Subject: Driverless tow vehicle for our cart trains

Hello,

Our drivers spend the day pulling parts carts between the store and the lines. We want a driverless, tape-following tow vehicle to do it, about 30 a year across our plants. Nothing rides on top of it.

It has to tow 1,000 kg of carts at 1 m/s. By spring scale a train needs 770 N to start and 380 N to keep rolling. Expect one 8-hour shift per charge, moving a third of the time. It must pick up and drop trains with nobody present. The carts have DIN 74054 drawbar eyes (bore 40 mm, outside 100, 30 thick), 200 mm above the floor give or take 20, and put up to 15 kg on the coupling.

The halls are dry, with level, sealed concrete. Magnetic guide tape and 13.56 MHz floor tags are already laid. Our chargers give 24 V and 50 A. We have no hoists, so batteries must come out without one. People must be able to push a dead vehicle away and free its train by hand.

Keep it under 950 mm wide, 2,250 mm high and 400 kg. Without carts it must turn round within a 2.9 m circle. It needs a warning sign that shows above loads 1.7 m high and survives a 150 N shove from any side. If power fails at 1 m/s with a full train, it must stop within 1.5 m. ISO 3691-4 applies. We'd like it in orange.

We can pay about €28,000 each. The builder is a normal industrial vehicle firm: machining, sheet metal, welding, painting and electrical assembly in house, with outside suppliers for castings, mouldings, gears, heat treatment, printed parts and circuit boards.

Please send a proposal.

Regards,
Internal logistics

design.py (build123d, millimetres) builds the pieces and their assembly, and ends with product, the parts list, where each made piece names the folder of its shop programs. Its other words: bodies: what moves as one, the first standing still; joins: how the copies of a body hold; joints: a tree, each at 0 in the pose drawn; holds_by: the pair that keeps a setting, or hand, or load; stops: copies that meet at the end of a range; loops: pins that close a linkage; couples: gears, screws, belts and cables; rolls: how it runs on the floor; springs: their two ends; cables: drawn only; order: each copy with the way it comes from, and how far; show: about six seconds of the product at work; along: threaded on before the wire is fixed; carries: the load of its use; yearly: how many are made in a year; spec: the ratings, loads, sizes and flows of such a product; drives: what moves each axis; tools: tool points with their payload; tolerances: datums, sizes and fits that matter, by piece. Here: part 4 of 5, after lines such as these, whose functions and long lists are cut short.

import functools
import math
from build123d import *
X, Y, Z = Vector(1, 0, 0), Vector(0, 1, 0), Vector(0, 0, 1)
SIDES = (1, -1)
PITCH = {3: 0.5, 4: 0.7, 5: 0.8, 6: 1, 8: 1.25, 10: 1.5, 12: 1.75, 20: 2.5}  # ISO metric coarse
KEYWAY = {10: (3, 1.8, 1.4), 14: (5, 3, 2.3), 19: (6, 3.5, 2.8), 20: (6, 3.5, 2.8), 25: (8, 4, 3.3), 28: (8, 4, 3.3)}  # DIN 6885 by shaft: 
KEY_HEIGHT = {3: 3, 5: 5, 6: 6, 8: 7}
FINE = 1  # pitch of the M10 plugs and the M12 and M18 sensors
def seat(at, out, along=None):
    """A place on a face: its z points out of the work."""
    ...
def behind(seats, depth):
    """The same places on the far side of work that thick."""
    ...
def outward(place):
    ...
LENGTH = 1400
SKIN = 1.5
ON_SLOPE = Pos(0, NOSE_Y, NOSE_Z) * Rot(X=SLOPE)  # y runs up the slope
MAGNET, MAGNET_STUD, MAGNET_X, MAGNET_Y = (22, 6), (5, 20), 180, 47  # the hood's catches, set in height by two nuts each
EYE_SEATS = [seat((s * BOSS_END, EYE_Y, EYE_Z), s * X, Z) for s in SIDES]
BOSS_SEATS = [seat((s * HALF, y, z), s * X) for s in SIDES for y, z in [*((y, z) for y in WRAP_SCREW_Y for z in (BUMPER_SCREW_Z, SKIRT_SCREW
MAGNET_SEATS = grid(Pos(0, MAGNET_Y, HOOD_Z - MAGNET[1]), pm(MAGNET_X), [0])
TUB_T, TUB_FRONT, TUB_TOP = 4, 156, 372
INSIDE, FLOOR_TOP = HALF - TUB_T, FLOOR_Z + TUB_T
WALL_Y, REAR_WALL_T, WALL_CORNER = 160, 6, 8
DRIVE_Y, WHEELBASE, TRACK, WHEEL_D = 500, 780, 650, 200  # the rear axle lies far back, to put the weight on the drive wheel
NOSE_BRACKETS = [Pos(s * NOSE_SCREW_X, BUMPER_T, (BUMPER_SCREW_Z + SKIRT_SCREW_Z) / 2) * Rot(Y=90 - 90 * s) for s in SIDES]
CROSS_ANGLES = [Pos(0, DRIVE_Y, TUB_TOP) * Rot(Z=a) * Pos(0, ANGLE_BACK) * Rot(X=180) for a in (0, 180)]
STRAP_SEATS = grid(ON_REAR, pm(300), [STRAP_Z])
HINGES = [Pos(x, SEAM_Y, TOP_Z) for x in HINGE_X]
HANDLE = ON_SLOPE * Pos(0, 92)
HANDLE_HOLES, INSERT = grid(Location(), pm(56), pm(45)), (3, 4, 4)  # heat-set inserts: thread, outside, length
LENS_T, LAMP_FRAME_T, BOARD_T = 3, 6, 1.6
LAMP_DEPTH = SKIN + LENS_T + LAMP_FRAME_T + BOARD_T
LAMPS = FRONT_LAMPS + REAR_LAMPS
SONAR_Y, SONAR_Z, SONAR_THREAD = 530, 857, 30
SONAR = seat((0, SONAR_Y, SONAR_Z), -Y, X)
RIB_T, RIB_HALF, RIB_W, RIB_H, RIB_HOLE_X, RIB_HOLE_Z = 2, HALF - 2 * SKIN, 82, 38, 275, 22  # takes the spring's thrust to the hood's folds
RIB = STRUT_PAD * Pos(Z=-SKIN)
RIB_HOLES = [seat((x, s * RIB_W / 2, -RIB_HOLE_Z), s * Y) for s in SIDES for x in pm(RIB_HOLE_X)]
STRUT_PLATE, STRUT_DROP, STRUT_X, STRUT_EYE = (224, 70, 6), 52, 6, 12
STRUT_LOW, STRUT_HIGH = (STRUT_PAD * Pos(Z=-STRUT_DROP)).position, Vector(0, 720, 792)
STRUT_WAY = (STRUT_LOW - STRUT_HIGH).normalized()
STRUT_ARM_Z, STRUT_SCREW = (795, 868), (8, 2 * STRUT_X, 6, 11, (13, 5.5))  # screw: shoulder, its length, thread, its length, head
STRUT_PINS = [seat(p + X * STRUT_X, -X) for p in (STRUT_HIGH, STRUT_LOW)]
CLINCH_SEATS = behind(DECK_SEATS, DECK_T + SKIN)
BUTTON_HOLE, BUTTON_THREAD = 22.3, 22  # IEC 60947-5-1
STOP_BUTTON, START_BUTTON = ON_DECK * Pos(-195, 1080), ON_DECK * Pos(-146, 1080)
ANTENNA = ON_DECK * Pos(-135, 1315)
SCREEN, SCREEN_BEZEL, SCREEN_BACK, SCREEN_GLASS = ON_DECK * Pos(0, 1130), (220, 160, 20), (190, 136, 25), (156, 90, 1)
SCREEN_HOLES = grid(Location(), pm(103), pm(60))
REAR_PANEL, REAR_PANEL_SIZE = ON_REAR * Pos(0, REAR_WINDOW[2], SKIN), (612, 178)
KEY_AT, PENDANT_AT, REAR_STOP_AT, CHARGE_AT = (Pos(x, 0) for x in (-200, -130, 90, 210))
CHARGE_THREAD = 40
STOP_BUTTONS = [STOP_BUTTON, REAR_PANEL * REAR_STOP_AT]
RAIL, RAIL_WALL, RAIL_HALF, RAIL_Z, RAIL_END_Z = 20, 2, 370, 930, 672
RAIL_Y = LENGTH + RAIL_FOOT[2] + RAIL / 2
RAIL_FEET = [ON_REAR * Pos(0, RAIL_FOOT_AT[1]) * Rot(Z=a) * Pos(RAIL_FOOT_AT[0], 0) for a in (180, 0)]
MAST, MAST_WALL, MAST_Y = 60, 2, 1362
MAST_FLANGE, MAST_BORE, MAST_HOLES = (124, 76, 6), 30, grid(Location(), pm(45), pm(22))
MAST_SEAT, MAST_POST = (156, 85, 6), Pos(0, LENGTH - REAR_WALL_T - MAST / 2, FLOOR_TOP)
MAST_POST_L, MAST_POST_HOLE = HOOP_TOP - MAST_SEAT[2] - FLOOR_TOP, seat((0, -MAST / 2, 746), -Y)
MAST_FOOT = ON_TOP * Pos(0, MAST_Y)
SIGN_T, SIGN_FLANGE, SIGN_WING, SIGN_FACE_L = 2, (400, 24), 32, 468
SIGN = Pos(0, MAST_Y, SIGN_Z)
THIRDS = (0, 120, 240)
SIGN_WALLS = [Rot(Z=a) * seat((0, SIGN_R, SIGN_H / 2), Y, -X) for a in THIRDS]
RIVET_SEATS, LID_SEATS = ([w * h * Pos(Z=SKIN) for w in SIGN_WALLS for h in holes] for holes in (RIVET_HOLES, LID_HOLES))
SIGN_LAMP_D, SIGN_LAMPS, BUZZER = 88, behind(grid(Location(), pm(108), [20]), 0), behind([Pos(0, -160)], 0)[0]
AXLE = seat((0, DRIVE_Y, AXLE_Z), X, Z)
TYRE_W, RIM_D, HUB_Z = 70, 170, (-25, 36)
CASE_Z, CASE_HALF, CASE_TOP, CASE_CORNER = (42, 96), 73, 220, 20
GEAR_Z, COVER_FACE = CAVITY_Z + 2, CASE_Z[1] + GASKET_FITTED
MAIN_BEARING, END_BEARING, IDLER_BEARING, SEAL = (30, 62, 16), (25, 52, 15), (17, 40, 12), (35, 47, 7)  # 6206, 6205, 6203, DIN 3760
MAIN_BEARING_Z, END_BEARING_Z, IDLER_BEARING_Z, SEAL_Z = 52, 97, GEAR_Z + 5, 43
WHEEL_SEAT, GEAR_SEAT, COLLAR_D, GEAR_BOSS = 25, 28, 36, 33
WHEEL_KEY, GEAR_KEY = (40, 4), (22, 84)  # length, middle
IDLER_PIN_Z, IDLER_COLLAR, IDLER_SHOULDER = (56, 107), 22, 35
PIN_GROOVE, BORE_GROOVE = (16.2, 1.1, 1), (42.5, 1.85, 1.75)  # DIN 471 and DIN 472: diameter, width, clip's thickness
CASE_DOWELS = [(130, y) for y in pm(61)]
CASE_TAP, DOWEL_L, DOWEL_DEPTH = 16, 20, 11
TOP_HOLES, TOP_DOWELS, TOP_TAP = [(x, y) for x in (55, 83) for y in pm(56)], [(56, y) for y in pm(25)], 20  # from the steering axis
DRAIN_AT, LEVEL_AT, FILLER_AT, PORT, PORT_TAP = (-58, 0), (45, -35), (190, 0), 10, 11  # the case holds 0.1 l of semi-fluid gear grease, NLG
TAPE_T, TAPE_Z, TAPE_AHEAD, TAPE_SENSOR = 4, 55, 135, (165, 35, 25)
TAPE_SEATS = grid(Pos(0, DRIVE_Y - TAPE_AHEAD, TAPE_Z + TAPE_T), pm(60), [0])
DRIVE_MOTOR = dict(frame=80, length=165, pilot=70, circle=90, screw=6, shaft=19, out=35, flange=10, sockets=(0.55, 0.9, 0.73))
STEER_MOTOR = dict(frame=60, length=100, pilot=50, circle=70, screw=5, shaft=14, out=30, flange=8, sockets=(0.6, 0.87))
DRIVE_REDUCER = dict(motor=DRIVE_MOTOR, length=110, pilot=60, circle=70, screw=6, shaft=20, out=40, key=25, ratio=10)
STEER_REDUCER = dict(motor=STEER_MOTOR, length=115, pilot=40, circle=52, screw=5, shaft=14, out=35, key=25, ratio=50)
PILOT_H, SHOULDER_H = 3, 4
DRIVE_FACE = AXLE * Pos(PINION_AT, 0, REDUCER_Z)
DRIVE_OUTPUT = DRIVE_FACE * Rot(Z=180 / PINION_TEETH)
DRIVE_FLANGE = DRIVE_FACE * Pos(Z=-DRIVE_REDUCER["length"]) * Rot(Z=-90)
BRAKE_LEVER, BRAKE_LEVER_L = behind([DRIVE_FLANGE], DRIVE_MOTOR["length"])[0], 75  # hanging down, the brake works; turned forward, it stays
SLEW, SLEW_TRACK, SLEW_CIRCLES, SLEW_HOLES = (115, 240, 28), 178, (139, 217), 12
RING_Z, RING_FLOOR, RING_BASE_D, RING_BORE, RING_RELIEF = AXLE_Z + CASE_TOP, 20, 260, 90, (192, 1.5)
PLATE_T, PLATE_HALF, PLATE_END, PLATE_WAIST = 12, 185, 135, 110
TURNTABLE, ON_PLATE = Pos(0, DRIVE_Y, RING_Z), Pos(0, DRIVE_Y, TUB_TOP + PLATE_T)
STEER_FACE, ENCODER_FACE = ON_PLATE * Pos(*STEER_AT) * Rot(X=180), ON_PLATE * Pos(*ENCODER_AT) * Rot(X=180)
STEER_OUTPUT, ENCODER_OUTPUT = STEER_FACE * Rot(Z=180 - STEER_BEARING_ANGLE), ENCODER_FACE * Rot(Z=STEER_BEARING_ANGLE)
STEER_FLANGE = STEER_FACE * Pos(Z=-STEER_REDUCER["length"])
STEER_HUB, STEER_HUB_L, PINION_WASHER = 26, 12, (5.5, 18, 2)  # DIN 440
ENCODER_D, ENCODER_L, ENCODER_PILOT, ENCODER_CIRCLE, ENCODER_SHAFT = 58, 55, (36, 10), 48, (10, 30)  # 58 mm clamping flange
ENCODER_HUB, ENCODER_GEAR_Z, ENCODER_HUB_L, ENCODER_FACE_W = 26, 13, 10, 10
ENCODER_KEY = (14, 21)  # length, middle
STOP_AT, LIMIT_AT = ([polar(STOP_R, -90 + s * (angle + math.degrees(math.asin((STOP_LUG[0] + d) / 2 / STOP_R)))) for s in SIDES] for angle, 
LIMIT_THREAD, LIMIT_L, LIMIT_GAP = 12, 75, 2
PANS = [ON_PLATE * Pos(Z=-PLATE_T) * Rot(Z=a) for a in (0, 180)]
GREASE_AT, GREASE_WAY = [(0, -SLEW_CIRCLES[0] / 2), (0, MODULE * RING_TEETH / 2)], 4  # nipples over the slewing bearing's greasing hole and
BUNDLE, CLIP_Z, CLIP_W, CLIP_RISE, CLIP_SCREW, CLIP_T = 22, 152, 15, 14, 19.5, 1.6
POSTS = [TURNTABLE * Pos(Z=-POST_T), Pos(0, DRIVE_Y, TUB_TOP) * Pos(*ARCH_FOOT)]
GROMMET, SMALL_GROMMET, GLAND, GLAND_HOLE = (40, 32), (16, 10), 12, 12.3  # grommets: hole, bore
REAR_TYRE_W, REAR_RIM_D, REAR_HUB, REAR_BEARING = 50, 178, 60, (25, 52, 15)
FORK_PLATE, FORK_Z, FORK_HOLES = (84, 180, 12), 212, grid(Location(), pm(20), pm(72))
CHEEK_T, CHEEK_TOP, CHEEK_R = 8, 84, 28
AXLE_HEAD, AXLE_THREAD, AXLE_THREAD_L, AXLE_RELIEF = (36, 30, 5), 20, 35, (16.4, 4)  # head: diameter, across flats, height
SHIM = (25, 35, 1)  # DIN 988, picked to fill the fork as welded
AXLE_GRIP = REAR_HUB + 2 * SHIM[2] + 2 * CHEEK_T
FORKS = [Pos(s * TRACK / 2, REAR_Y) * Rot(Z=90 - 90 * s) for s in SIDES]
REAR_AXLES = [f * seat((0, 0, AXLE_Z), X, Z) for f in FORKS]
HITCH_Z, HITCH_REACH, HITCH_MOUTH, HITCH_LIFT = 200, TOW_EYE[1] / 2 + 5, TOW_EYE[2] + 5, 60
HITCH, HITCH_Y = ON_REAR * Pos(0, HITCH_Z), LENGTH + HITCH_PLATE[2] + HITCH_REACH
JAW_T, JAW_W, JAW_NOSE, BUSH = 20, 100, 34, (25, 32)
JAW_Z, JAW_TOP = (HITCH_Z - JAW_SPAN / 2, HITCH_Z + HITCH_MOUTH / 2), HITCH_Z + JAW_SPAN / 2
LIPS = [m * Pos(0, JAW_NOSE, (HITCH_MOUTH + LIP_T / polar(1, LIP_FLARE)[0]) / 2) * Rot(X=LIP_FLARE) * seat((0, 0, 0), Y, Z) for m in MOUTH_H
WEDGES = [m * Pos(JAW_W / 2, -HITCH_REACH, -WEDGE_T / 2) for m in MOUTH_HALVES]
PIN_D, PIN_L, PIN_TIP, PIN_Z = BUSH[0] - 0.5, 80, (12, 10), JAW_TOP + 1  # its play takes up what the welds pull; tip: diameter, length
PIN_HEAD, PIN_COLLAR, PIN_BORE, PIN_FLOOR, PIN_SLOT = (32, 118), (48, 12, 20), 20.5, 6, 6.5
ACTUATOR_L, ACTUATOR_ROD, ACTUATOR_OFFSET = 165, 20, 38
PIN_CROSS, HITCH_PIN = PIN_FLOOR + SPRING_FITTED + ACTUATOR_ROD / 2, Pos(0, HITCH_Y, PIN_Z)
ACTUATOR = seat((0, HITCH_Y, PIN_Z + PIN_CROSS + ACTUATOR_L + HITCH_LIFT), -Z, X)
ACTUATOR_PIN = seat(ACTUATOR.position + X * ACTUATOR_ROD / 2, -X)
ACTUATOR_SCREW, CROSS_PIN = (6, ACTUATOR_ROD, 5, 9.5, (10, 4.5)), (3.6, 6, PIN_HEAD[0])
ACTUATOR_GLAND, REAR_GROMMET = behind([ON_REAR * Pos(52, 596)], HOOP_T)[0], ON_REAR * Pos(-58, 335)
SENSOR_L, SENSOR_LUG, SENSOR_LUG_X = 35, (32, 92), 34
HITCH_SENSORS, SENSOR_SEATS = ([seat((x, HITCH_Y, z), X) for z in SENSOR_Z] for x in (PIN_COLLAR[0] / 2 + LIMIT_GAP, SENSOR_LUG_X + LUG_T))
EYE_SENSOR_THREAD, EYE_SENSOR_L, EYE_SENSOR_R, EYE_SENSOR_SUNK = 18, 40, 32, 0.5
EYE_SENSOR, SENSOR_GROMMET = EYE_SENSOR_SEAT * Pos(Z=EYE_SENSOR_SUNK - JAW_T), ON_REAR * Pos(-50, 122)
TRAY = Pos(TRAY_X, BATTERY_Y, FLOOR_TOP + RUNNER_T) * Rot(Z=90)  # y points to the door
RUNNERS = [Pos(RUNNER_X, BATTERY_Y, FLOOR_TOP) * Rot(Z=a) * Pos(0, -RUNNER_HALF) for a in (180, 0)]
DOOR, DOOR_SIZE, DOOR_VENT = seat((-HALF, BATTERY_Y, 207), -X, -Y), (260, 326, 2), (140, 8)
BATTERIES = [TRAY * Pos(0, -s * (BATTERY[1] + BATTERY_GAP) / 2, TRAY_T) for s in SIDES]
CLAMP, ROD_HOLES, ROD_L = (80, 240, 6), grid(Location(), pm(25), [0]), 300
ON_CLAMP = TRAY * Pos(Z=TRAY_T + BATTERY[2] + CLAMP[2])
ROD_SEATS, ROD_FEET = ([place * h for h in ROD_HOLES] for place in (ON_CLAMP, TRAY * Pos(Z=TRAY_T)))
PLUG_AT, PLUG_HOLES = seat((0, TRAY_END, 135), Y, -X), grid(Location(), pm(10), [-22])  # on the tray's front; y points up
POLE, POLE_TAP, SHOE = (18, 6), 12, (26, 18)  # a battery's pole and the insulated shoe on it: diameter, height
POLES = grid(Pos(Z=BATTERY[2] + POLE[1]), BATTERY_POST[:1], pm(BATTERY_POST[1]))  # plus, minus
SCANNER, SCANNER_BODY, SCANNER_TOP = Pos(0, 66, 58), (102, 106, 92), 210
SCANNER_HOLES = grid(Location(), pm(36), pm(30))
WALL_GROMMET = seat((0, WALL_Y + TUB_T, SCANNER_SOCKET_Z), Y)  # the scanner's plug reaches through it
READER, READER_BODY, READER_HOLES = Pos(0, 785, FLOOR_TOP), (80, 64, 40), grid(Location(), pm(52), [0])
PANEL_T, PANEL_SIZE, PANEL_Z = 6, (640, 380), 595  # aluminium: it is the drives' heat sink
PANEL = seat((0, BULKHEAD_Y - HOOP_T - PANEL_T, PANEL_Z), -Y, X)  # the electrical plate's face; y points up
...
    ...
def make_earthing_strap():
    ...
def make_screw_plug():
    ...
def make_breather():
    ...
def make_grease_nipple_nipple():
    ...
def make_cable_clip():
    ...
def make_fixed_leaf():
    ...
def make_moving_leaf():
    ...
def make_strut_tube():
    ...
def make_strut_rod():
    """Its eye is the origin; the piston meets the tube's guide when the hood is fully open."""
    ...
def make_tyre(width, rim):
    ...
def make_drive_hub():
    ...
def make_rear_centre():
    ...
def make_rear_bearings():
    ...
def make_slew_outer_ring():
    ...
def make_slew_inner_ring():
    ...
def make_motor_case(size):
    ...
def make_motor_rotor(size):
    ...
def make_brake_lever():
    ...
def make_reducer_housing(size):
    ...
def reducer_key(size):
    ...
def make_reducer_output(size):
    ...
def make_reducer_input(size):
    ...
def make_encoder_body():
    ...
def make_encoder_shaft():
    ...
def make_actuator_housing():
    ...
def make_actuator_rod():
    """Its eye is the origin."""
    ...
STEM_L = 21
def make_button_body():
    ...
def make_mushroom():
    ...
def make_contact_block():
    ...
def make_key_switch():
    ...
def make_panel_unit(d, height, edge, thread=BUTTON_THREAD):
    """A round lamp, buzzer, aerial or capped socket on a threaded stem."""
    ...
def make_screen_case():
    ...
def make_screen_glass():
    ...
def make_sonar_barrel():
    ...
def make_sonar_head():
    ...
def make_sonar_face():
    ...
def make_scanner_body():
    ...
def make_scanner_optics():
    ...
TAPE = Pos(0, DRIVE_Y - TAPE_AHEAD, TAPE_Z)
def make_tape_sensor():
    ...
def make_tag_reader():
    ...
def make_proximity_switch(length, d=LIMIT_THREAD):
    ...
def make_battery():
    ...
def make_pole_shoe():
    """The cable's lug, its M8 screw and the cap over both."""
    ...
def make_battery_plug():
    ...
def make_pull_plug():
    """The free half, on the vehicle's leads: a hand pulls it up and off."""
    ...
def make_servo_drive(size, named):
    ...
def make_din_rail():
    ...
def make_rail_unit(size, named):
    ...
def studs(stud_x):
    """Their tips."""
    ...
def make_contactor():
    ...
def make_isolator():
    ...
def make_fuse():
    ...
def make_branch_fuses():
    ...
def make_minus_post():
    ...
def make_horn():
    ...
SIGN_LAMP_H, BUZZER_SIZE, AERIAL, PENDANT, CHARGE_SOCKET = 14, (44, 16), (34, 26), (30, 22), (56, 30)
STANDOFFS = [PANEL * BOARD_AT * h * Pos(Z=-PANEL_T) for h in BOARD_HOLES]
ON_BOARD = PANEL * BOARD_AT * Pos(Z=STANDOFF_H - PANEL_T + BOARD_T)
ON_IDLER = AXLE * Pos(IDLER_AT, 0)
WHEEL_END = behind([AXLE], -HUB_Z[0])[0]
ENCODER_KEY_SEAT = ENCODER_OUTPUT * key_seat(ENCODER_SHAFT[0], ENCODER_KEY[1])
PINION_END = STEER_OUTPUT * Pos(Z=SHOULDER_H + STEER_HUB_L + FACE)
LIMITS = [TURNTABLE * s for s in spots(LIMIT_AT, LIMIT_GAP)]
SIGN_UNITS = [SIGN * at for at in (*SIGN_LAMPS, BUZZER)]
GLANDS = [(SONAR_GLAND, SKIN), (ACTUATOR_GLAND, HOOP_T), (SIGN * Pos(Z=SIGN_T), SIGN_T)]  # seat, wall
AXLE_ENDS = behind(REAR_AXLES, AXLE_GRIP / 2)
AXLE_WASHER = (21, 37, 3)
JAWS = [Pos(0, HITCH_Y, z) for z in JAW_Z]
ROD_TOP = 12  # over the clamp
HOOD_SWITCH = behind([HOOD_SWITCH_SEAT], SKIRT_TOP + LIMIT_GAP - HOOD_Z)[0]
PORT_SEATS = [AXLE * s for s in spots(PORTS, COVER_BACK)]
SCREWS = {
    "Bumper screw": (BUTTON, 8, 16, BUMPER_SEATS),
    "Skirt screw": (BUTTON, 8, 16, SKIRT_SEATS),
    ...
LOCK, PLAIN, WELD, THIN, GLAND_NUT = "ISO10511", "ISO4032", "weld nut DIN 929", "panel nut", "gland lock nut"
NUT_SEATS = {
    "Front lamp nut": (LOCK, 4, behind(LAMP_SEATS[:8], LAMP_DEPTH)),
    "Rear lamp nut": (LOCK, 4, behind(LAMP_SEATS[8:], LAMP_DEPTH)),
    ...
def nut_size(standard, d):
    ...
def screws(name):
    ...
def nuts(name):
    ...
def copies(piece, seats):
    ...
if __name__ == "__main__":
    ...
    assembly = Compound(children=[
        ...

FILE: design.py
        MAST_POST * make_mast_post(),  # Mast post-1
        Pos(0, MAST_Y, FLOOR_TOP + MAST_POST_L) * make_mast_seat(),  # Mast seat-1
        *copies(make_wheel_bracket(), FORKS),  # Wheel bracket
        *copies(make_nose_bracket(), NOSE_BRACKETS),  # Nose bracket
        *copies(make_cross_angle(), CROSS_ANGLES),  # Cross angle
        *copies(make_battery_runner(), RUNNERS),  # Battery runner
        *copies(make_boss(), BOSS_SEATS),  # Boss
        seat(STRUT_HIGH + X * STRUT_X, X, Y) * make_strut_arm(),  # Strut arm-1
        seat(ACTUATOR_PIN.position, X, -Y) * make_actuator_lug(),  # Actuator lug-1
        make_bumper(),  # Bumper-1
        make_skirt(),  # Skirt-1
        *copies(make_eye_bolt(), EYE_SEATS),  # Eye bolt
        *copies(make_magnet(), MAGNET_SEATS),  # Hood magnet
        HOOD_SWITCH * make_proximity_switch(LIMIT_L),  # Hood switch-1
        *copies(make_earthing_strap(), STRAP_SEATS),  # Earthing strap

        make_hood(),  # Hood-1
        HANDLE * make_handle(),  # Handle-1
        *copies(make_insert(), behind([HANDLE * h for h in HANDLE_HOLES], 0)),  # Handle insert
        *copies(make_lamp_lens(), [s * Pos(Z=-SKIN - LENS_T) for s in LAMPS]),  # Lamp lens
        *copies(make_lamp_frame(), [s * Pos(Z=BOARD_T - LAMP_DEPTH) for s in LAMPS]),  # Lamp frame
        *copies(make_lamp_board(), [s * Pos(Z=-LAMP_DEPTH) for s in LAMPS]),  # Lamp board
        make_sonar_bracket(),  # Sonar bracket-1
        SONAR * make_sonar_barrel(),  # Sonar barrel-1
        SONAR * make_sonar_head(),  # Sonar head-1
        SONAR * make_sonar_face(),  # Sonar face-1
        RIB * make_hood_rib(),  # Hood rib-1
        *copies(make_grommet(*SMALL_GROMMET, RIB_T), [*(RIB * h for h in RIB_HOLES), MAST_POST * MAST_POST_HOLE]),  # Small grommet
        RIB * Pos(Z=-RIB_T - STRUT_PLATE[2]) * make_strut_plate(),  # Strut plate-1
        seat(STRUT_LOW + X * STRUT_X, X, outward(ON_SLOPE)) * make_strut_lug(),  # Strut lug-1
        seat(STRUT_HIGH, STRUT_WAY, X) * make_strut_tube(),  # Gas spring tube-1
        seat(STRUT_LOW, STRUT_WAY, X) * make_strut_rod(),  # Gas spring rod-1
        *copies(make_shoulder_screw(*STRUT_SCREW), STRUT_PINS),  # Strut shoulder screw
        *copies(make_fixed_leaf(), HINGES),  # Fixed hinge leaf
        *copies(make_moving_leaf(), HINGES),  # Moving hinge leaf

        make_top_cover(),  # Top cover-1
        *copies(make_clinch_nut(5), CLINCH_SEATS),  # Clinch nut
        make_deck(),  # Deck-1
        make_left_panel(),  # Left panel-1
        make_right_panel(),  # Right panel-1
        REAR_PANEL * make_rear_panel(),  # Rear panel-1
        DOOR * make_battery_door(),  # Battery door-1
        *copies(make_button_body(), STOP_BUTTONS),  # Stop button body
        *copies(make_mushroom(), STOP_BUTTONS),  # Stop button head
        *copies(make_contact_block(), STOP_BUTTONS),  # Stop button contacts
        START_BUTTON * make_button_body(),  # Start button body-1
        START_BUTTON * make_mushroom(),  # Start button head-1
        START_BUTTON * make_contact_block(),  # Start button contacts-1
        ANTENNA * make_panel_unit(*AERIAL, 8),  # Aerial-1
        SCREEN * make_screen_case(),  # Screen case-1
        SCREEN * Pos(Z=SCREEN_BEZEL[2]) * make_screen_glass(),  # Screen glass-1
        REAR_PANEL * KEY_AT * make_key_switch(),  # Key switch-1
        REAR_PANEL * KEY_AT * make_contact_block(),  # Key switch contacts-1
        REAR_PANEL * PENDANT_AT * make_panel_unit(*PENDANT, 2),  # Pendant socket-1
        REAR_PANEL * CHARGE_AT * make_panel_unit(*CHARGE_SOCKET, 3, CHARGE_THREAD),  # Charge socket-1

        seat((0, RAIL_Y, RAIL_Z), X, Z) * make_rail_bar(),  # Rail bar-1
        *copies(make_rail_leg(), [Pos(s * RAIL_HALF, RAIL_Y, RAIL_Z) * Rot(Z=90 - 90 * s) for s in SIDES]),  # Rail leg
        *copies(make_rail_foot(), RAIL_FEET),  # Rail foot
        MAST_FOOT * Pos(Z=MAST_FLANGE[2]) * make_mast(),  # Mast-1
        *copies(make_mast_flange(), [MAST_FOOT, SIGN * Pos(Z=-MAST_FLANGE[2])]),  # Mast flange
        SIGN * make_sign_floor(),  # Sign floor-1
        SIGN * make_sign_lid(),  # Sign lid-1
        *copies(make_clinch_nut(4), behind([SIGN * s for s in LID_SEATS], SKIN + SIGN_T)),  # Lid nut
        *copies(make_sign_face(), [SIGN * w for w in SIGN_WALLS]),  # Sign face
        *copies(make_sign_corner(), [SIGN * Rot(Z=a) for a in THIRDS]),  # Sign corner
        *copies(make_rivet(), [SIGN * s for s in RIVET_SEATS]),  # Blind rivet
        *copies(make_panel_unit(SIGN_LAMP_D, SIGN_LAMP_H, 10), SIGN_UNITS[:2]),  # Sign lamp
        SIGN_UNITS[2] * make_panel_unit(*BUZZER_SIZE, 5),  # Buzzer-1

        AXLE * make_gear_housing(),  # Gear housing-1
        AXLE * Pos(Z=CASE_Z[1]) * make_gasket(),  # Gasket-1
        AXLE * Pos(Z=COVER_FACE) * make_gear_cover(),  # Gear cover-1
        *copies(make_screw_plug(), PORT_SEATS[:2]),  # Gearbox plug
        PORT_SEATS[2] * make_breather(),  # Breather-1
        *copies(make_pin(6, DOWEL_L), [AXLE * s for s in spots(CASE_DOWELS, CASE_Z[1] - DOWEL_DEPTH)]),  # Cover dowel
        AXLE * make_wheel_shaft(),  # Wheel shaft-1
        AXLE * Pos(Z=GEAR_Z) * make_wheel_gear(),  # Wheel gear-1
        AXLE * key_seat(GEAR_SEAT, GEAR_KEY[1]) * make_key(GEAR_SEAT, GEAR_KEY[0]),  # Gear key-1
        AXLE * key_seat(WHEEL_SEAT, WHEEL_KEY[1]) * make_key(WHEEL_SEAT, WHEEL_KEY[0]),  # Wheel key-1
        AXLE * Pos(Z=MAIN_BEARING_Z) * make_inner_ring(MAIN_BEARING),  # Main bearing inner ring-1
        AXLE * Pos(Z=MAIN_BEARING_Z) * make_outer_ring(MAIN_BEARING),  # Main bearing outer ring-1
        AXLE * Pos(Z=END_BEARING_Z) * make_inner_ring(END_BEARING),  # End bearing inner ring-1
        AXLE * Pos(Z=END_BEARING_Z) * make_outer_ring(END_BEARING),  # End bearing outer ring-1
        AXLE * Pos(Z=SEAL_Z) * make_shaft_seal(),  # Shaft seal-1
        AXLE * Pos(Z=HUB_Z[1]) * make_seal_sleeve(),  # Seal sleeve-1
        ON_IDLER * make_idler_pin(),  # Idler pin-1
        ON_IDLER * Pos(Z=GEAR_Z) * make_idler_gear(),  # Idler gear-1
        ON_IDLER * Pos(Z=IDLER_BEARING_Z) * make_inner_ring(IDLER_BEARING),  # Idler bearing inner ring-1

        ON_IDLER * Pos(Z=IDLER_BEARING_Z) * make_outer_ring(IDLER_BEARING),  # Idler bearing outer ring-1
        ON_IDLER * Pos(Z=IDLER_CLIP_Z) * make_circlip(PIN_GROOVE[0], IDLER_COLLAR - 1, PIN_GROOVE[2]),  # Shaft circlip-1
        ON_IDLER * Pos(Z=IDLER_CLIP_Z) * make_circlip(IDLER_SHOULDER, BORE_GROOVE[0], BORE_GROOVE[2]),  # Bore circlip-1
        DRIVE_OUTPUT * Pos(Z=SHOULDER_H) * make_drive_pinion(),  # Drive pinion-1
        DRIVE_OUTPUT * reducer_key(DRIVE_REDUCER) * make_key(DRIVE_REDUCER["shaft"], DRIVE_REDUCER["key"]),  # Drive pinion key-1
        DRIVE_FACE * make_reducer_housing(DRIVE_REDUCER),  # Drive reducer housing-1
        DRIVE_OUTPUT * make_reducer_output(DRIVE_REDUCER),  # Drive reducer output-1
        DRIVE_FACE * make_reducer_input(DRIVE_REDUCER),  # Drive reducer input-1
        DRIVE_FLANGE * make_motor_case(DRIVE_MOTOR),  # Drive motor stator-1
        DRIVE_FACE * Pos(Z=-DRIVE_REDUCER["length"]) * make_motor_rotor(DRIVE_MOTOR),  # Drive motor rotor-1
        BRAKE_LEVER * make_brake_lever(),  # Brake release lever-1
        AXLE * make_drive_hub(),  # Drive wheel hub-1
        AXLE * make_tyre(TYRE_W, RIM_D),  # Drive tyre-1
        WHEEL_END * make_ring(*AXLE_WASHER),  # Wheel washer-1
        Pos(0, DRIVE_Y) * make_tape_bracket(),  # Tape bracket-1
        TAPE * make_tape_sensor(),  # Tape sensor-1

        TURNTABLE * make_ring_gear(),  # Ring gear-1
        *copies(make_pin(8, DOWEL_L), [TURNTABLE * s for s in spots(TOP_DOWELS, -DOWEL_DEPTH)]),  # Housing dowel
        TURNTABLE * make_stop_lug(),  # Stop lug-1
        TURNTABLE * Pos(Z=RING_FLOOR) * make_slew_outer_ring(),  # Slewing bearing outer ring-1
        TURNTABLE * Pos(Z=RING_FLOOR) * make_slew_inner_ring(),  # Slewing bearing inner ring-1
        TURNTABLE * Pos(Z=RING_FLOOR + SLEW[2]) * make_spigot_ring(),  # Spigot ring-1
        ON_PLATE * make_steering_plate(),  # Steering plate-1
        STEER_FACE * make_reducer_housing(STEER_REDUCER),  # Steering reducer housing-1
        STEER_OUTPUT * make_reducer_output(STEER_REDUCER),  # Steering reducer output-1
        STEER_FACE * make_reducer_input(STEER_REDUCER),  # Steering reducer input-1
        STEER_FLANGE * make_motor_case(STEER_MOTOR),  # Steering motor stator-1
        STEER_FLANGE * make_motor_rotor(STEER_MOTOR),  # Steering motor rotor-1
        STEER_OUTPUT * Pos(Z=SHOULDER_H) * make_steering_pinion(),  # Steering pinion-1
        STEER_OUTPUT * reducer_key(STEER_REDUCER) * make_key(STEER_REDUCER["shaft"], STEER_REDUCER["key"]),  # Steering pinion key-1
        PINION_END * make_ring(*PINION_WASHER),  # Pinion washer-1
        ENCODER_FACE * make_encoder_body(),  # Encoder body-1
        ENCODER_OUTPUT * make_encoder_shaft(),  # Encoder shaft-1
        ENCODER_OUTPUT * Pos(Z=ENCODER_GEAR_Z) * make_encoder_gear(),  # Encoder gear-1
        ENCODER_KEY_SEAT * make_key(ENCODER_SHAFT[0], ENCODER_KEY[0]),  # Encoder key-1
        *copies(make_stop_post(), [ON_PLATE * s for s in spots(STOP_AT, -PLATE_T)]),  # Stop post
        *copies(make_proximity_switch(LIMIT_L), LIMITS),  # Limit switch
        *copies(make_gear_guard(), PANS),  # Gear guard
        *copies(make_grease_nipple_nipple(), [ON_PLATE * s for s in spots(GREASE_AT)]),  # Grease nipple
        *copies(make_cable_post(), POSTS),  # Cable post
        *copies(make_cable_clip(), [post * Pos(Z=CLIP_Z) for post in POSTS]),  # Cable clip

        *copies(make_fork_plate(), [f * Pos(Z=FORK_Z) for f in FORKS]),  # Fork plate
        *copies(make_fork_cheek(), [a * Pos(Z=z) for a in REAR_AXLES for z in (AXLE_GRIP / 2 - CHEEK_T, -AXLE_GRIP / 2)]),  # Fork cheek
        *copies(make_ring(*SHIM), [a * Pos(Z=z) for a in REAR_AXLES for z in (REAR_HUB / 2, -REAR_HUB / 2 - SHIM[2])]),  # Wheel shim
        *copies(make_rear_axle(), REAR_AXLES),  # Rear axle
        *copies(make_ring(*AXLE_WASHER), AXLE_ENDS),  # Axle washer
        *copies(make_rear_bearings(), REAR_AXLES),  # Rear wheel bearings
        *copies(make_rear_centre(), REAR_AXLES),  # Rear wheel centre
        *copies(make_tyre(REAR_TYRE_W, REAR_RIM_D), REAR_AXLES),  # Rear tyre
        HITCH * make_hitch_plate(),  # Hitch plate-1
        *copies(make_hitch_jaw(), [j * Rot(Z=-90) for j in JAWS]),  # Hitch jaw
        *copies(make_hitch_lip(), LIPS),  # Hitch lip
        *copies(make_hitch_wedge(), WEDGES),  # Hitch wedge
        seat((SENSOR_LUG_X, HITCH_Y, JAW_TOP), X, Y) * make_sensor_lug(),  # Sensor lug-1
        *copies(make_proximity_switch(SENSOR_L), HITCH_SENSORS),  # Hitch sensor
        EYE_SENSOR * make_proximity_switch(EYE_SENSOR_L, EYE_SENSOR_THREAD),  # Eye sensor-1
        *copies(make_ring(*BUSH, JAW_T), JAWS),  # Hitch bush
        HITCH_PIN * make_hitch_pin(),  # Hitch pin-1
        HITCH_PIN * Pos(Z=PIN_FLOOR) * make_hitch_spring(),  # Hitch spring-1
        seat((-CROSS_PIN[2] / 2, HITCH_Y, PIN_Z + PIN_CROSS), X) * make_ring(*CROSS_PIN),  # Spring pin-1
        ACTUATOR * make_actuator_housing(),  # Hitch actuator housing-1
        ACTUATOR * Pos(Z=ACTUATOR_L + HITCH_LIFT) * make_actuator_rod(),  # Hitch actuator rod-1
        ACTUATOR_PIN * make_shoulder_screw(*ACTUATOR_SCREW),  # Actuator shoulder screw-1
        Pos(0, LENGTH) * make_hitch_guard(),  # Hitch guard-1

        make_scanner_shelf(),  # Scanner shelf-1
        SCANNER * make_scanner_body(),  # Scanner body-1
        SCANNER * make_scanner_optics(),  # Scanner optics-1
        *copies(make_gland(), [at for at, _ in GLANDS]),  # Cable gland
        WALL_GROMMET * make_grommet(*GROMMET, TUB_T),  # Front grommet-1
        REAR_GROMMET * make_grommet(*GROMMET, REAR_WALL_T),  # Rear grommet-1
        SENSOR_GROMMET * make_grommet(*SMALL_GROMMET, REAR_WALL_T),  # Sensor grommet-1
        READER * make_tag_reader(),  # Tag reader-1
        TRAY * make_battery_tray(),  # Battery tray-1
        *copies(make_battery(), BATTERIES),  # Battery
        *copies(make_pole_shoe(), [BATTERIES[0] * POLES[0], *(b * POLES[1] for b in BATTERIES)]),  # Pole shoe
        BATTERIES[1] * POLES[0] * make_pole_shoe(),  # Pole fuse-1
        ON_CLAMP * Pos(Z=-CLAMP[2]) * make_battery_clamp(),  # Battery clamp-1
        *copies(make_rod(), [s * Pos(Z=ROD_TOP) for s in ROD_SEATS]),  # Clamp rod
        TRAY * PLUG_AT * make_battery_plug(),  # Battery plug-1
        TRAY * PLUG_AT * make_pull_plug(),  # Pull plug-1
        PANEL * make_electrical_plate(),  # Electrical plate-1
        *copies(make_grommet(*GROMMET, PANEL_T), [PANEL * g for g in PANEL_GROMMETS]),  # Plate grommet
        *copies(make_ring(3, STANDOFF_D, STANDOFF_H), STANDOFFS),  # Standoff
        ON_BOARD * Pos(Z=-BOARD_T) * make_controller_board(),  # Controller board-1
        PANEL * DIN_RAIL_AT * make_din_rail(),  # Top hat rail-1
        PANEL * CUT_OUT_AT * make_rail_unit(CUT_OUT, CUT_OUT_SOCKETS),  # Undervoltage relay-1
        PANEL * CONVERTER_AT * make_rail_unit(CONVERTER, CONVERTER_SOCKETS),  # Converter-1
        PANEL * TERMINALS_AT * make_rail_unit(TERMINALS, TERMINAL_SOCKETS),  # Fused terminals-1
        PANEL * SAFETY_AT * make_rail_unit(SAFETY, SAFETY_SOCKETS),  # Safety controller-1
        PANEL * TRACTION_AT * make_servo_drive(TRACTION_DRIVE, TRACTION_SOCKETS),  # Traction servo drive-1
        PANEL * STEERING_AT * make_servo_drive(STEERING_DRIVE, STEERING_SOCKETS),  # Steering servo drive-1
        *copies(make_contactor(), [PANEL * at for at in CONTACTORS_AT]),  # Contactor
        PANEL * ISOLATOR_AT * make_isolator(),  # Isolator-1
        PANEL * FUSE_AT * make_fuse(),  # Fuse-1
        PANEL * BRANCH_AT * make_branch_fuses(),  # Branch fuses-1
        *copies(make_bus_bar(), [PANEL * at * Pos(Z=BAR[2] / 2) for at in BARS_AT]),  # Bus bar
        PANEL * MINUS_AT * make_minus_post(),  # Minus post-1
        PANEL * HORN_AT * make_horn(),  # Horn-1
        PANEL * ROW_COVER_AT * make_switchgear_cover(),  # Switchgear cover-1
        PANEL * MINUS_COVER_AT * make_minus_cover(),  # Minus cover-1
        *copies(make_washer_screw(), [PANEL * s * Pos(Z=SHROUD_T) for s in SHROUD_SEATS]),  # Shroud screw

        *screws("Bumper screw"),  # Bumper screw
        *screws("Skirt screw"),  # Skirt screw
        *screws("Cover screw"),  # Cover screw
        *screws("Panel screw"),  # Panel screw
        *screws("Rear panel screw"),  # Rear panel screw
        *screws("Deck screw"),  # Deck screw
        *screws("Guard screw"),  # Guard screw
        *screws("Strut plate screw"),  # Strut plate screw
        *screws("Sonar screw"),  # Sonar screw
        *screws("Frame hinge screw"),  # Frame hinge screw
        *screws("Hood hinge screw"),  # Hood hinge screw
        *screws("Handle screw"),  # Handle screw
        *screws("Front lamp screw"),  # Front lamp screw
        *screws("Rear lamp screw"),  # Rear lamp screw
        *screws("Screen screw"),  # Screen screw
        *screws("Rail screw"),  # Rail screw
        *screws("Mast screw"),  # Mast screw
        *screws("Sign screw"),  # Sign screw
        *screws("Strap screw"),  # Strap screw
        *screws("Fork screw"),  # Fork screw
        *screws("Hitch screw"),  # Hitch screw
        *screws("Gear cover screw"),  # Gear cover screw
        *screws("Drive reducer screw"),  # Drive reducer screw
        *screws("Drive motor screw"),  # Drive motor screw
        *screws("Pinion set screw"),  # Pinion set screw
        *screws("Lid screw"),  # Lid screw
        *screws("Gear guard screw"),  # Gear guard screw
        *screws("Tape bracket screw"),  # Tape bracket screw
        *screws("Tape sensor screw"),  # Tape sensor screw
        *screws("Housing screw"),  # Housing screw
        *screws("Stop lug screw"),  # Stop lug screw
        *screws("Outer slew screw"),  # Outer slew screw
        *screws("Inner slew screw"),  # Inner slew screw
        *screws("Steering plate screw"),  # Steering plate screw
        *screws("Steering reducer screw"),  # Steering reducer screw
        *screws("Steering motor screw"),  # Steering motor screw
        *screws("Steering pinion screw"),  # Steering pinion screw
        *screws("Encoder screw"),  # Encoder screw
        *screws("Encoder set screw"),  # Encoder set screw
        *screws("Stop post screw"),  # Stop post screw
        *screws("Cable post screw"),  # Cable post screw
        *screws("Clip screw"),  # Clip screw
        *screws("Scanner screw"),  # Scanner screw
        *screws("Shelf screw"),  # Shelf screw
        *screws("Reader screw"),  # Reader screw
        *screws("Tray screw"),  # Tray screw
        *screws("Door screw"),  # Door screw
        *screws("Plug screw"),  # Plug screw
        *screws("Electrical plate screw"),  # Electrical plate screw
        *screws("Unit screw"),  # Unit screw
        *screws("Top hat screw"),  # Top hat screw
        *screws("Board screw"),  # Board screw
        *nuts("Front lamp nut"),  # Front lamp nut
        *nuts("Rear lamp nut"),  # Rear lamp nut
        *nuts("Hinge nut"),  # Hinge nut
        *nuts("Sign nut"),  # Sign nut
        *nuts("Clamp nut"),  # Clamp nut
        *nuts("Rod nut"),  # Rod nut
        *nuts("Stud nut"),  # Stud nut
        *nuts("Clip nut"),  # Clip nut
        *nuts("Axle nut"),  # Axle nut
        *nuts("Wheel nut"),  # Wheel nut
        *nuts("Sonar bracket nut"),  # Sonar bracket nut
        *nuts("Magnet nut"),  # Magnet nut
        *nuts("Magnet lock nut"),  # Magnet lock nut
        *nuts("Bulkhead weld nut"),  # Bulkhead weld nut
        *nuts("Plate weld nut"),  # Plate weld nut
        *nuts("Hoop weld nut"),  # Hoop weld nut
        *nuts("Rail weld nut"),  # Rail weld nut
        *nuts("Shelf weld nut"),  # Shelf weld nut
        *nuts("Nose weld nut"),  # Nose weld nut
        *nuts("Tray weld nut"),  # Tray weld nut
        *nuts("Rod weld nut"),  # Rod weld nut
        *nuts("Mast weld nut"),  # Mast weld nut
        *nuts("Angle weld nut"),  # Angle weld nut
        *nuts("Hitch weld nut"),  # Hitch weld nut
        *nuts("Upper switch nut"),  # Upper switch nut
        *nuts("Lower switch nut"),  # Lower switch nut
        *nuts("Hood switch nut"),  # Hood switch nut
        *nuts("Hitch sensor nut"),  # Hitch sensor nut
        *nuts("Eye sensor nut"),  # Eye sensor nut
        *nuts("Deck unit nut"),  # Deck unit nut
        *nuts("Rear unit nut"),  # Rear unit nut
        *nuts("Sign unit nut"),  # Sign unit nut
        *nuts("Gland nut"),  # Gland nut
        *nuts("Sonar nut"),  # Sonar nut
        *nuts("Charge socket nut"),  # Charge socket nut
    ])


# ================================================================ the product
ORANGE, BLACK, YELLOW, GREY = "#f26a12 paint", "black paint", "#e6cf1e paint", "grey paint"
MILD, STRUCTURAL, DEEP_DRAWING, CASE_STEEL, ALLOY, SHEET_ALUMINIUM = "mild steel S235", "structural steel S355", "steel DC01", "case-hardening steel 16MnCr5", "alloy steel 42CrMo4", "aluminium 5052-H32"
SEEN_SCREWS = "Bumper Skirt Cover Panel Rear Deck Guard Strut Frame Hood Front Rail Mast Sign Sonar Door".split()


def made(material, finish, names):
    return {name: {"folder": name.lower().replace(" ", "_"), "material": material, "finish": finish} for name in names.split(", ")}


def thread(male, d, place, length, pitch=None):
    """It runs from the seat into the work."""
    return {"male": male, "d": d, "pitch": pitch or PITCH[d], "from": tuple(place.position), "to": tuple((place * Pos(Z=-length)).position)}


def tapped(d, seats, depth):
    return [thread(False, d, s, depth) for s in seats]


def bought(name, material, finish, grams, threads=(), **more):
    return {"bought": name, "material": material, "finish": finish, "grams": grams, **({"threads": list(threads)} if threads else {}), **more}


def fine(d):
    return FINE if d in (LIMIT_THREAD, EYE_SENSOR_THREAD) else 1.5


def proximity_entry(name, grams, length, d=LIMIT_THREAD, material="brass", finish="nickel"):
    return bought(name, material, finish, grams, [thread(True, d, Pos(Z=length), length, FINE)])


def with_studs(name, material, finish, grams, unit):
    return bought(name, material, finish, grams, [thread(True, 8, s, STUD_L) for s in studs(STUD_X[unit])])


def on_stem(name, finish, grams, d=BUTTON_THREAD):
    return bought(name, "PA6", finish, grams, [thread(True, d, Location(), STEM_L, fine(d))])


def screw_entry(name, standard, d, length, _):
    return {"bought": f"{standard} M{d}x{length}", "finish": "blackened steel" if name.split()[0] in SEEN_SCREWS else "zinc steel"}


def nut_entry(standard, d, _):
    if standard in (LOCK, PLAIN):
        return {"bought": f"{standard} M{d}"}
    flats, height = nut_size(standard, d)
    pitch = {THIN: fine(d), GLAND_NUT: 1.5}.get(standard) or PITCH[d]
    grams = round((0.866 * flats**2 - math.pi * d**2 / 4) * height * 0.0078, 1)
    return bought(f"{standard} M{d} x {pitch}", "steel", BLACK if standard == WELD else "zinc steel", grams, [thread(False, d, Pos(Z=height), height, pitch)])


def grommet_entry(size, t):
    return bought(f"rubber grommet for a {size[0]} mm hole, {size[0]} x {size[1]}, {t} mm panel", "rubber", "black rubber", size[0] / 6, flexible=True)


def key_entry(shaft, length):
    width = KEYWAY[shaft][0]
    return bought(f"parallel key DIN6885 A {width} x {KEY_HEIGHT[width]} x {length}, steel C45", "steel C45", "bright steel", round(width * KEY_HEIGHT[width] * length * 0.0073, 1))


def shoulder_entry(shoulder, length, d, thread_l, _):
    return bought(f"shoulder screw {shoulder} x {length}, M{d}, ISO 7379, 12.9", "alloy steel 12.9", "blackened steel", 10, [thread(True, d, Location(), thread_l)])


def reducer_entries(part, size, name, grams):
    motor = size["motor"]
    holes = tapped(size["screw"], reducer_holes(size), 2 * size["screw"]) + tapped(motor["screw"], reducer_holes(motor, behind([Location()], size["length"])[0]), 2.5 * motor["screw"])
    return {
        f"{part} reducer housing": bought(name, "steel", "blackened steel", grams[0], holes),
        f"{part} reducer output": bought(name, "steel", "ground steel", grams[1], tapped(5, [Pos(Z=size["out"])], 13) if size is STEER_REDUCER else ()),
        f"{part} reducer input": bought(name, "steel", "ground steel", grams[2]),
    }


DRIVE_MOTOR_NAME = "brushless servo motor 80 mm, 24 V, 750 W, 2.39 N m, 3000 rpm, with 2500-line safety encoder and 3.2 N m spring brake for 3 kJ stops on a plug of its own, with latching, monitored hand release"
STEER_MOTOR_NAME = "brushless servo motor 60 mm, 24 V, 200 W, 0.64 N m, 3000 rpm, with 2500-line encoder"
SLEW_NAME = "bolted crossed roller bearing 115 x 240 x 28, static 135 kN"
DRIVE_WHEEL_NAME = "polyurethane drive wheel 200 x 70, bore 25 with keyway, cast iron, 900 kg"
REAR_WHEEL_NAME = "load wheel 200 x 50, polyurethane on cast iron, on two 6205-2RS with spacer, 850 kg"
STRUT_NAME = "gas spring 8/18 with cushioned end stop, eyes 385 apart, stroke 150, 700 N"
HINGE_NAME = "die-cast zinc hinge 60 x 60, black, for M5"
STOP_NAME = "emergency stop mushroom button 22 mm, head 40, latching, two NC contact blocks"
START_NAME = "mushroom push button 22 mm, 40 mm head, green, 1 NO"
KEY_NAME = "key selector switch 22 mm, 3 positions (off, automatic, service), 4 NO for the mode, 1 NO that closes at automatic and at service"
SONAR_NAME = "ultrasonic distance sensor M30, 24 V, 3.4 m, with M12 plug"
SCANNER_NAME = "safety laser scanner, 24 V, 270 degrees, 4 m field, 8 field sets"
SCREEN_NAME = "touch panel 7 inch with wireless LAN, 24 V 10 W, IP65"
ENCODER_NAME = "multiturn absolute safety encoder 58 mm, clamping flange, keyed shaft 10, CAN in and out, 24 V"
ACTUATOR_NAME = "electric linear actuator 24 V, 300 N, 30 mm/s, stroke 60, self-locking, with end switches"
MAIN_BEARING_NAME = "deep groove ball bearing 6206-2RS C3, 30 x 62 x 16"
PLUG_NAME = "battery connector, 2 poles, 120 A, pair with one pull handle"

PIECES = {
    **made(MILD, BLACK, "Tub, Front wall, Rear wall, Bulkhead, Bulkhead beam, Rear hoop, Mast post, Wheel bracket, Nose bracket, Cross angle, Battery runner, Boss, Strut arm, Actuator lug"),
    **made(MILD, BLACK, "Bumper, Skirt, Sonar bracket, Strut plate, Strut lug, Rail bar, Rail leg, Rail foot, Scanner shelf, Battery tray, Battery clamp"),
    **made(MILD, BLACK, "Fork plate, Fork cheek, Hitch plate, Hitch jaw, Hitch lip, Hitch wedge, Sensor lug"),
    **made(STRUCTURAL, BLACK, "Mast seat, Mast flange"),
    **made(MILD, ORANGE, "Hood rib"),
    **made(MILD, YELLOW, "Mast"),
    **made(MILD, "zinc steel", "Steering plate, Stop lug, Stop post, Spigot ring"),
    **made(DEEP_DRAWING, ORANGE, "Hood, Top cover"),
    **made(DEEP_DRAWING, BLACK, "Deck, Left panel, Right panel, Rear panel, Battery door, Hitch guard, Gear guard, Cable post"),
    **made(SHEET_ALUMINIUM, BLACK, "Sign floor, Sign lid"),
    **made(SHEET_ALUMINIUM, YELLOW, "Sign face"),
    **made(SHEET_ALUMINIUM, "aluminium", "Sign corner, Tape bracket, Electrical plate"),
    **made("aluminium 6061-T6", "aluminium", "Gear housing, Gear cover"),
    **made(CASE_STEEL, "bright steel", "Wheel gear, Idler gear, Drive pinion"),
    **made(ALLOY, "bright steel", "Wheel shaft, Idler pin, Ring gear, Steering pinion, Hitch pin, Seal sleeve"),
    **made("steel C45", "zinc steel", "Rear axle"),
    **made("steel C45", "bright steel", "Encoder gear"),
    **made("spring steel", "bright steel", "Hitch spring"),
    **made("copper", "tin", "Bus bar"),
    **made("acetal (POM)", "white plastic", "Lamp frame"),
    **made("PC V0", "clear", "Switchgear cover, Minus cover"),
    **made("acrylic", "#dcdcd8 plastic", "Lamp lens"),
    **made("PA12", "black plastic", "Handle"),
    **made("rubber NBR", "black rubber", "Gasket"),
    **made("FR4", "white plastic", "Lamp board"),
    **made("FR4", "green plastic", "Controller board"),
    **{name: screw_entry(name, *row) for name, row in SCREWS.items()},
    **{name: nut_entry(*row) for name, row in NUT_SEATS.items()},
    "Cable gland": {"bought": f"GLAND M{GLAND}", "finish": "black plastic"},
    "Clinch nut": {"bought": "CLINCH M5"},
    "Lid nut": {"bought": "CLINCH M4"},
    "Handle insert": {"bought": f"INSERT M{INSERT[0]}x{INSERT[2]}"},
    "Standoff": {"bought": f"STANDOFF M3x{STANDOFF_H}"},
    "Clamp rod": {"bought": f"ROD M8x{ROD_L}"},
    "Cover dowel": {"bought": f"ISO2338 6x{DOWEL_L}"},
    "Housing dowel": {"bought": f"ISO2338 8x{DOWEL_L}"},
    "Axle washer": {"bought": f"ISO7089 M{AXLE_THREAD}"},
    "Wheel washer": {"bought": f"ISO7089 M{AXLE_THREAD}"},
    "Wheel shim": bought("shim ring 25 x 35 x 1, steel, DIN 988", "steel", "bright steel", 3.7),
    "Pinion washer": bought("washer DIN 440 M5, 18 x 2", "steel", "zinc steel", 3.6),
    "Blind rivet": bought("blind rivet 4 x 8, dome, aluminium, grip 3 to 5", "aluminium AlMg3.5", YELLOW, 0.7, set=True),
    "Shroud screw": bought("button head socket screw M4 x 8 with captive washer, ISO 10644", "steel", "zinc steel", 1.5, [thread(True, WASHER_SCREW[0], Location(), WASHER_SCREW[1] - CAPTIVE_WASHER[1])]),
    "Eye bolt": bought("eye bolt DIN580 M8, 140 kg, steel C15E", "forged steel C15E", "blackened steel", 47, [thread(True, 8, Location(), 13)]),
    "Strut shoulder screw": shoulder_entry(*STRUT_SCREW),
    "Actuator shoulder screw": shoulder_entry(*ACTUATOR_SCREW),
    "Spring pin": bought("coiled spring pin ISO 8750 6 x 32", "spring steel", "blackened spring steel", 4),
    "Shaft circlip": bought("circlip DIN 471 for a 17 mm shaft", "spring steel", "blackened spring steel", 0.8, flexible=True),
    "Bore circlip": bought("circlip DIN 472 for a 40 mm bore", "spring steel", "blackened spring steel", 5, flexible=True),
    "Gear key": key_entry(GEAR_SEAT, GEAR_KEY[0]),
    "Wheel key": key_entry(WHEEL_SEAT, WHEEL_KEY[0]),
    "Drive pinion key": key_entry(DRIVE_REDUCER["shaft"], DRIVE_REDUCER["key"]),
    "Steering pinion key": key_entry(STEER_REDUCER["shaft"], STEER_REDUCER["key"]),
    "Encoder key": key_entry(ENCODER_SHAFT[0], ENCODER_KEY[0]),
    "Hitch bush": bought("sintered bronze bush 25 x 32 x 20", "sintered bronze", "bronze", 43),
    "Shaft seal": bought("rotary shaft seal 35 x 47 x 7, type A, nbr", "rubber", "black rubber", 12),
    "Gearbox plug": bought("screw plug M10 x 1 with captive seal, hexagon socket 5", "steel", "zinc steel", 8, [thread(True, PORT, Location(), 8, FINE)]),
    "Breather": bought("filler and breather plug M10 x 1 with captive seal", "brass", "brass", 16, [thread(True, PORT, Location(), 8, FINE)]),
    "Grease nipple": bought("grease nipple M6, DIN 71412 A, straight", "zinc steel", "zinc steel", 3.1, [thread(True, 6, Location(), 5.5)]),
    "Cable clip": bought("P-clip 22 mm, band 15 wide, rubber-lined steel, M5", "steel", "zinc steel", 17),
    "Hood magnet": bought("rubber-coated pot magnet 22 x 6 on an M5 x 20 stud, 20 N", "ferrite and steel", "black rubber", 14, [thread(True, 5, Location(), MAGNET_STUD[1])]),
    "Earthing strap": bought("antistatic earthing strap, conductive rubber 24 x 3 x 150", "rubber", "black rubber", 14),
    "Front grommet": grommet_entry(GROMMET, TUB_T),
    "Rear grommet": grommet_entry(GROMMET, REAR_WALL_T),
    "Sensor grommet": grommet_entry(SMALL_GROMMET, REAR_WALL_T),
    "Small grommet": grommet_entry(SMALL_GROMMET, RIB_T),
    "Plate grommet": grommet_entry(GROMMET, PANEL_T),
    "Main bearing inner ring": bought(MAIN_BEARING_NAME, "bearing steel", "ground steel", 60),
    "Main bearing outer ring": bought(MAIN_BEARING_NAME, "bearing steel", "ground steel", 140),
    **{f"End bearing {ring} ring": {"bought": "BEARING 6205"} for ring in ("inner", "outer")},
    **{f"Idler bearing {ring} ring": {"bought": "BEARING 6203"} for ring in ("inner", "outer")},
    "Slewing bearing outer ring": bought(SLEW_NAME, "bearing steel", "ground steel", 3971),
    "Slewing bearing inner ring": bought(SLEW_NAME, "bearing steel", "ground steel", 2829, tapped(8, slew_holes(SLEW_CIRCLES[0], Pos(Z=SLEW[2])), SLEW[2])),
    "Drive wheel hub": bought(DRIVE_WHEEL_NAME, "cast iron", GREY, 4100),
    "Drive tyre": bought(DRIVE_WHEEL_NAME, "polyurethane", "#b5651d plastic", 720),
    "Rear wheel centre": bought(REAR_WHEEL_NAME, "cast iron", GREY, 2989),
    "Rear tyre": bought(REAR_WHEEL_NAME, "polyurethane", "#b5651d plastic", 392),
    "Rear wheel bearings": bought(REAR_WHEEL_NAME, "bearing steel", "ground steel", 299),
    "Gas spring tube": bought(STRUT_NAME, MILD, BLACK, 133),
    "Gas spring rod": bought(STRUT_NAME, "steel C35", "chrome", 95),
    "Fixed hinge leaf": bought(HINGE_NAME, "zinc", BLACK, 80),
    "Moving hinge leaf": bought(HINGE_NAME, "zinc", BLACK, 70),
    "Drive motor stator": bought(DRIVE_MOTOR_NAME, "aluminium and steel", BLACK, 2700),
    "Drive motor rotor": bought(DRIVE_MOTOR_NAME, "steel", "ground steel", 900),
    "Brake release lever": bought(DRIVE_MOTOR_NAME, "steel", "red paint", 130),
    "Steering motor stator": bought(STEER_MOTOR_NAME, "aluminium and steel", BLACK, 800),
    "Steering motor rotor": bought(STEER_MOTOR_NAME, "steel", "ground steel", 300),
    **reducer_entries("Drive", DRIVE_REDUCER, "planetary reducer 80 mm, 10:1, 48 N m, with taper roller output bearings for 2,500 N radial", (1500, 450, 250)),
    **reducer_entries("Steering", STEER_REDUCER, "planetary reducer 60 mm, 50:1, 40 N m", (850, 200, 150)),
    "Hitch actuator housing": bought(ACTUATOR_NAME, "aluminium and zinc", "aluminium", 650),
    "Hitch actuator rod": bought(ACTUATOR_NAME, "stainless steel", "chrome", 160),
    "Encoder body": bought(ENCODER_NAME, "aluminium", "aluminium", 260, tapped(4, encoder_holes(), 10)),
    "Encoder shaft": bought(ENCODER_NAME, "stainless steel", "ground steel", 40),
    "Limit switch": proximity_entry("inductive proximity switch M12, flush, 24 V, PNP, 4 mm", 30, LIMIT_L),

    "Hood switch": proximity_entry("inductive safety sensor M12, 24 V, two outputs, 4 mm", 35, LIMIT_L),
    "Hitch sensor": proximity_entry("inductive proximity sensor M12, short, flush, 24 V, PNP, 6 mm", 20, SENSOR_L),
    "Eye sensor": proximity_entry("inductive proximity sensor M18, short, flush, steel face, 24 V, PNP, 10 mm", 50, EYE_SENSOR_L, EYE_SENSOR_THREAD, "stainless steel", "stainless steel"),
    "Tape sensor": bought("magnetic tape guide sensor 165 mm, CAN, 24 V", "aluminium", BLACK, 250, tapped(4, [TAPE.inverse() * s * Pos(Z=-TAPE_T) for s in TAPE_SEATS], 10)),
    "Tag reader": bought("RFID tag reader 13.56 MHz, CAN, 24 V", "PBT", "black plastic", 260),
    "Scanner body": bought(SCANNER_NAME, "aluminium", BLACK, 1000, tapped(5, behind(SCANNER_HOLES, 0), 10)),
    "Scanner optics": bought(SCANNER_NAME, "PC", "#141414 plastic", 200),
    "Sonar barrel": bought(SONAR_NAME, "brass", "nickel", 130, [thread(True, SONAR_THREAD, Location(), 55, fine(SONAR_THREAD))]),
    "Sonar head": bought(SONAR_NAME, "PBT", "#1f5fbf plastic", 70),
    "Sonar face": bought(SONAR_NAME, "PBT", "white plastic", 3),
    "Stop button body": on_stem(STOP_NAME, "chrome", 14),
    "Stop button head": bought(STOP_NAME, "PA6", "red plastic", 14),
    "Stop button contacts": bought(STOP_NAME, "PA6", "grey plastic", 28),
    "Start button body": on_stem(START_NAME, "chrome", 14),
    "Start button head": bought(START_NAME, "PA6", "#159a78 plastic", 14),
    "Start button contacts": bought(START_NAME, "PA6", "grey plastic", 20),
    "Key switch": on_stem(KEY_NAME, "chrome", 45),
    "Key switch contacts": bought(KEY_NAME, "PA6", "grey plastic", 28),
    "Aerial": on_stem("wireless LAN dome aerial 2.4 GHz, M22 stem", "black plastic", 40),
    "Pendant socket": on_stem("capped socket for the hand pendant with enabling switch, 8 poles, 22 mm", "black plastic", 35),
    "Charge socket": on_stem("capped charging socket, 2 poles and 2 pilot contacts, 24 V 50 A, M40", "black plastic", 140, CHARGE_THREAD),
    "Sign lamp": on_stem("LED flashing lamp 88 mm, 24 V 3 W, M22 stem", "white plastic", 90),
    "Buzzer": on_stem("panel buzzer 24 V 0.5 W, 80 dB, M22 stem", "light grey plastic", 30),
    "Screen case": bought(SCREEN_NAME, "PC-ABS", "black plastic", 750, tapped(4, behind(SCREEN_HOLES, 0), 10)),
    "Screen glass": bought(SCREEN_NAME, "glass", "#1b2430 plastic", 35),
    "Battery": bought("AGM lead-acid traction battery 12 V 140 Ah, M8 terminals, two folding handles", "ABS and lead", "dark grey plastic", 41000, tapped(8, POLES, POLE_TAP)),
    "Pole shoe": bought("battery cable lug with M8 screw and insulating cap", "copper and PVC", "black plastic", 35, [thread(True, 8, Location(), 10)]),
    "Pole fuse": bought("battery terminal fuse 125 A 58 V with M8 screw and insulating cap", "copper and PVC", "red plastic", 55, [thread(True, 8, Location(), 10)]),
    "Battery plug": bought(PLUG_NAME, "PC", "red plastic", 75),
    "Pull plug": bought(PLUG_NAME, "PC", "red plastic", 95),
    "Top hat rail": bought("mounting rail TS 35 x 7.5, 290 long", "steel", "zinc steel", 97),
    "Undervoltage relay": bought("solid-state undervoltage relay 24 V 30 A with remote input, 1 mA at rest, opens after 60 s under 23 V, resets at 25 V, for TS 35 rail", "PA6", "blue plastic", 180),
    "Converter": bought("DC/DC converter 18 to 36 V in, 24 V 10 A out, for TS 35 rail", "aluminium", "aluminium", 520),
    "Fused terminals": bought("fused distribution terminals 24 V, 5 x 4 A, for TS 35 rail", "PA6", "grey plastic", 160),
    "Safety controller": bought("safety controller 24 V, two-channel inputs, speed and position monitor, timed safe outputs, two-pole safe brake output 2 A, for TS 35 rail", "PA6", "yellow plastic", 670),
    "Traction servo drive": bought("servo drive 24 V, 40 A, 100 A peak, CAN, safe stop 1 and torque off, brake request output, encoder output, precharge input", "aluminium", BLACK, 900),
    "Steering servo drive": bought("servo drive 24 V, 12 A, 30 A peak, CAN, safe torque off, encoder output", "aluminium", BLACK, 400),
    "Contactor": with_studs("DC contactor 100 A, coil 24 V 7 W, with mirror contact and a barrier between its studs", "PBT", "black plastic", 370, "contactor"),
    "Isolator": with_studs("battery isolator switch 24 V 150 A, with raised knob for a cover", "PA6", "red plastic", 240, "isolator"),
    "Fuse": with_studs("fuse 100 A 32 V in its covered holder", "PA6", "black plastic", 110, "fuse"),
    "Branch fuses": bought("covered block with three fuses 32 V: 50 A and 20 A on one feed, 25 A on another", "PA6", "black plastic", 160),
    "Minus post": with_studs("insulated junction post, two linked M8 studs, 150 A", "PA6", "black plastic", 100, "minus"),
    "Horn": bought("electronic horn 24 V 3 W, 95 dB", "ABS", "black plastic", 90),
}


def each(name, count=None, first=1):
    count = count or len({**SCREWS, **NUT_SEATS}[name][-1])
    return [f"{name}-{k}" for k in range(first, first + count)]


def ones(names):
    """Copies from a list, or from a row of names in which a bare name is its first copy."""
    return [name if name[0] == "@" or name[-1].isdigit() else f"{name}-1" for name in (names.split(", ") if isinstance(names, str) else names)]


def put(names, way=Z, travel=150):
    return {"put": ones(names), "from": tuple(way), "travel": travel}


def along(names, *moves):
    return {"put": ones(names), "path": [tuple(m) for m in moves]}


def from_seats(name, seats, travel, first=1):
    """One step for each way that the seats look."""
    ways = {}
    for copy, s in zip(each(name, len(seats), first), seats):
        ways.setdefault(tuple(round(v, 6) for v in outward(s)), []).append(copy)
    return [put(names, way, travel) for way, names in ways.items()]


def fasten(*names):
    """Screws and nuts, in that order."""
    return [step for name in names for step in (from_seats(name, SCREWS[name][3], SCREWS[name][2] + 5) if name in SCREWS else from_seats(name, NUT_SEATS[name][2], 22))]


def group(name, first, *steps):
    return {"group": name, "steps": [{"put": ones(first)}, *steps]}


def members(*steps):
    return [copy for step in steps for copy in (members(*step["steps"]) if "group" in step else step["put"]) if copy[0] != "@"]


def lamp_steps(numbers, name):
    parts = [put(f"Lamp {part}-{k}", -outward(LAMPS[k - 1]), 30) for k in numbers for part in ("lens", "frame", "board")]
    return [*parts, *fasten(f"{name} lamp screw", f"{name} lamp nut")]


def with_nuts(sheet, way, travel):
    """Its weld nuts go on first."""
    return [group(sheet.lower(), sheet, *fasten(*WELD_NUTS_ON[sheet])), put(f"@{sheet.lower()}", way, travel)]


def fork_steps(k, side):
    out, cheeks = X * side, each("Fork cheek", 2, 2 * k - 1)
    return [
        group(f"rear wheel {k}", f"Fork plate-{k}", put(cheeks, -Z), put(f"Rear wheel centre-{k}, Rear tyre-{k}, Rear wheel bearings-{k}", -Z, 250),
              put(each("Wheel shim", 2, 2 * k - 1), -Z, 130), put(f"Rear axle-{k}", out), put(f"Axle washer-{k}", -out, 40), put(f"Axle nut-{k}", -out, 40)),
        along(f"@rear wheel {k}", -out * 12, -Z * 250),
    ]


def post_set(k):
    return group(f"post {k}", f"Cable post-{k}", put(f"Cable clip-{k}", X, 40), put(f"Clip screw-{k}", X, 20), put(f"Clip nut-{k}", -X, 20))


WELD_NUTS_ON = {
    "Battery tray": ["Rod weld nut"], "Front wall": ["Shelf weld nut"], "Bulkhead": ["Bulkhead weld nut", "Plate weld nut"],
    "Rear wall": ["Hitch weld nut"], "Rear hoop": ["Hoop weld nut", "Rail weld nut"], "Mast seat": ["Mast weld nut"],
}
FRAME = [
    {"put": ["Tub-1"]},
    *(step for k in (1, 2) for step in (group(f"runner {k}", f"Battery runner-{k}", put(f"Tray weld nut-{k}", -Z, 22)), along(f"@runner {k}", Z * 20, -X * 800))),
    put(each("Wheel bracket", 2), Z, 400), *with_nuts("Front wall", -Y, 150), *with_nuts("Bulkhead", Z, 400), put("Bulkhead beam", Y), *with_nuts("Rear wall", Y, 150),
    *(step for k in (1, 2) for step in (group(f"angle {k}", f"Cross angle-{k}", put(f"Angle weld nut-{k}, Angle weld nut-{k + 2}", -Z, 60)), put(f"@angle {k}"))),
    put("Mast post", Z, 400), *with_nuts("Rear hoop", Y, 150), *with_nuts("Mast seat", Z, 150),
    *(step for k in (1, 2) for step in (group(f"nose {k}", f"Nose bracket-{k}", put(f"Nose weld nut-{k}, Nose weld nut-{k + 2}", Y, 22)), put(f"@nose {k}", -Y))),
    put("Strut arm", -Y), put("Actuator lug", Y), *from_seats("Boss", BOSS_SEATS, 30),
    put("Front grommet", -Y, 20), put("Rear grommet, Sensor grommet", Y, 20), along("Cable gland-2", -Y * 60, -X * 600), put("Gland nut-2", Y), put("Small grommet-5", -Y, 20),
    along("Tag reader", Z * 400, -Y * 850), *fasten("Reader screw"),
]
WHEEL_SHAFT_SET = group("wheel shaft", "Wheel shaft", put("Main bearing inner ring, Main bearing outer ring", -X), put("Seal sleeve", -X), put("Gear key", Z, 20), put("Wheel gear", X),
                        put("End bearing inner ring, End bearing outer ring", X))
IDLER_SET = group("idler", "Idler gear", put("Idler bearing inner ring, Idler bearing outer ring", X), put("Bore circlip", X), put("Idler pin", -X), put("Shaft circlip", X))
DRIVE_REDUCER_SET = group("drive reducer", "Drive reducer housing, Drive reducer output, Drive reducer input", put("Drive pinion key", outward(DRIVE_OUTPUT * reducer_key(DRIVE_REDUCER)), 20),
                          put("Drive pinion", X), *fasten("Pinion set screw"))
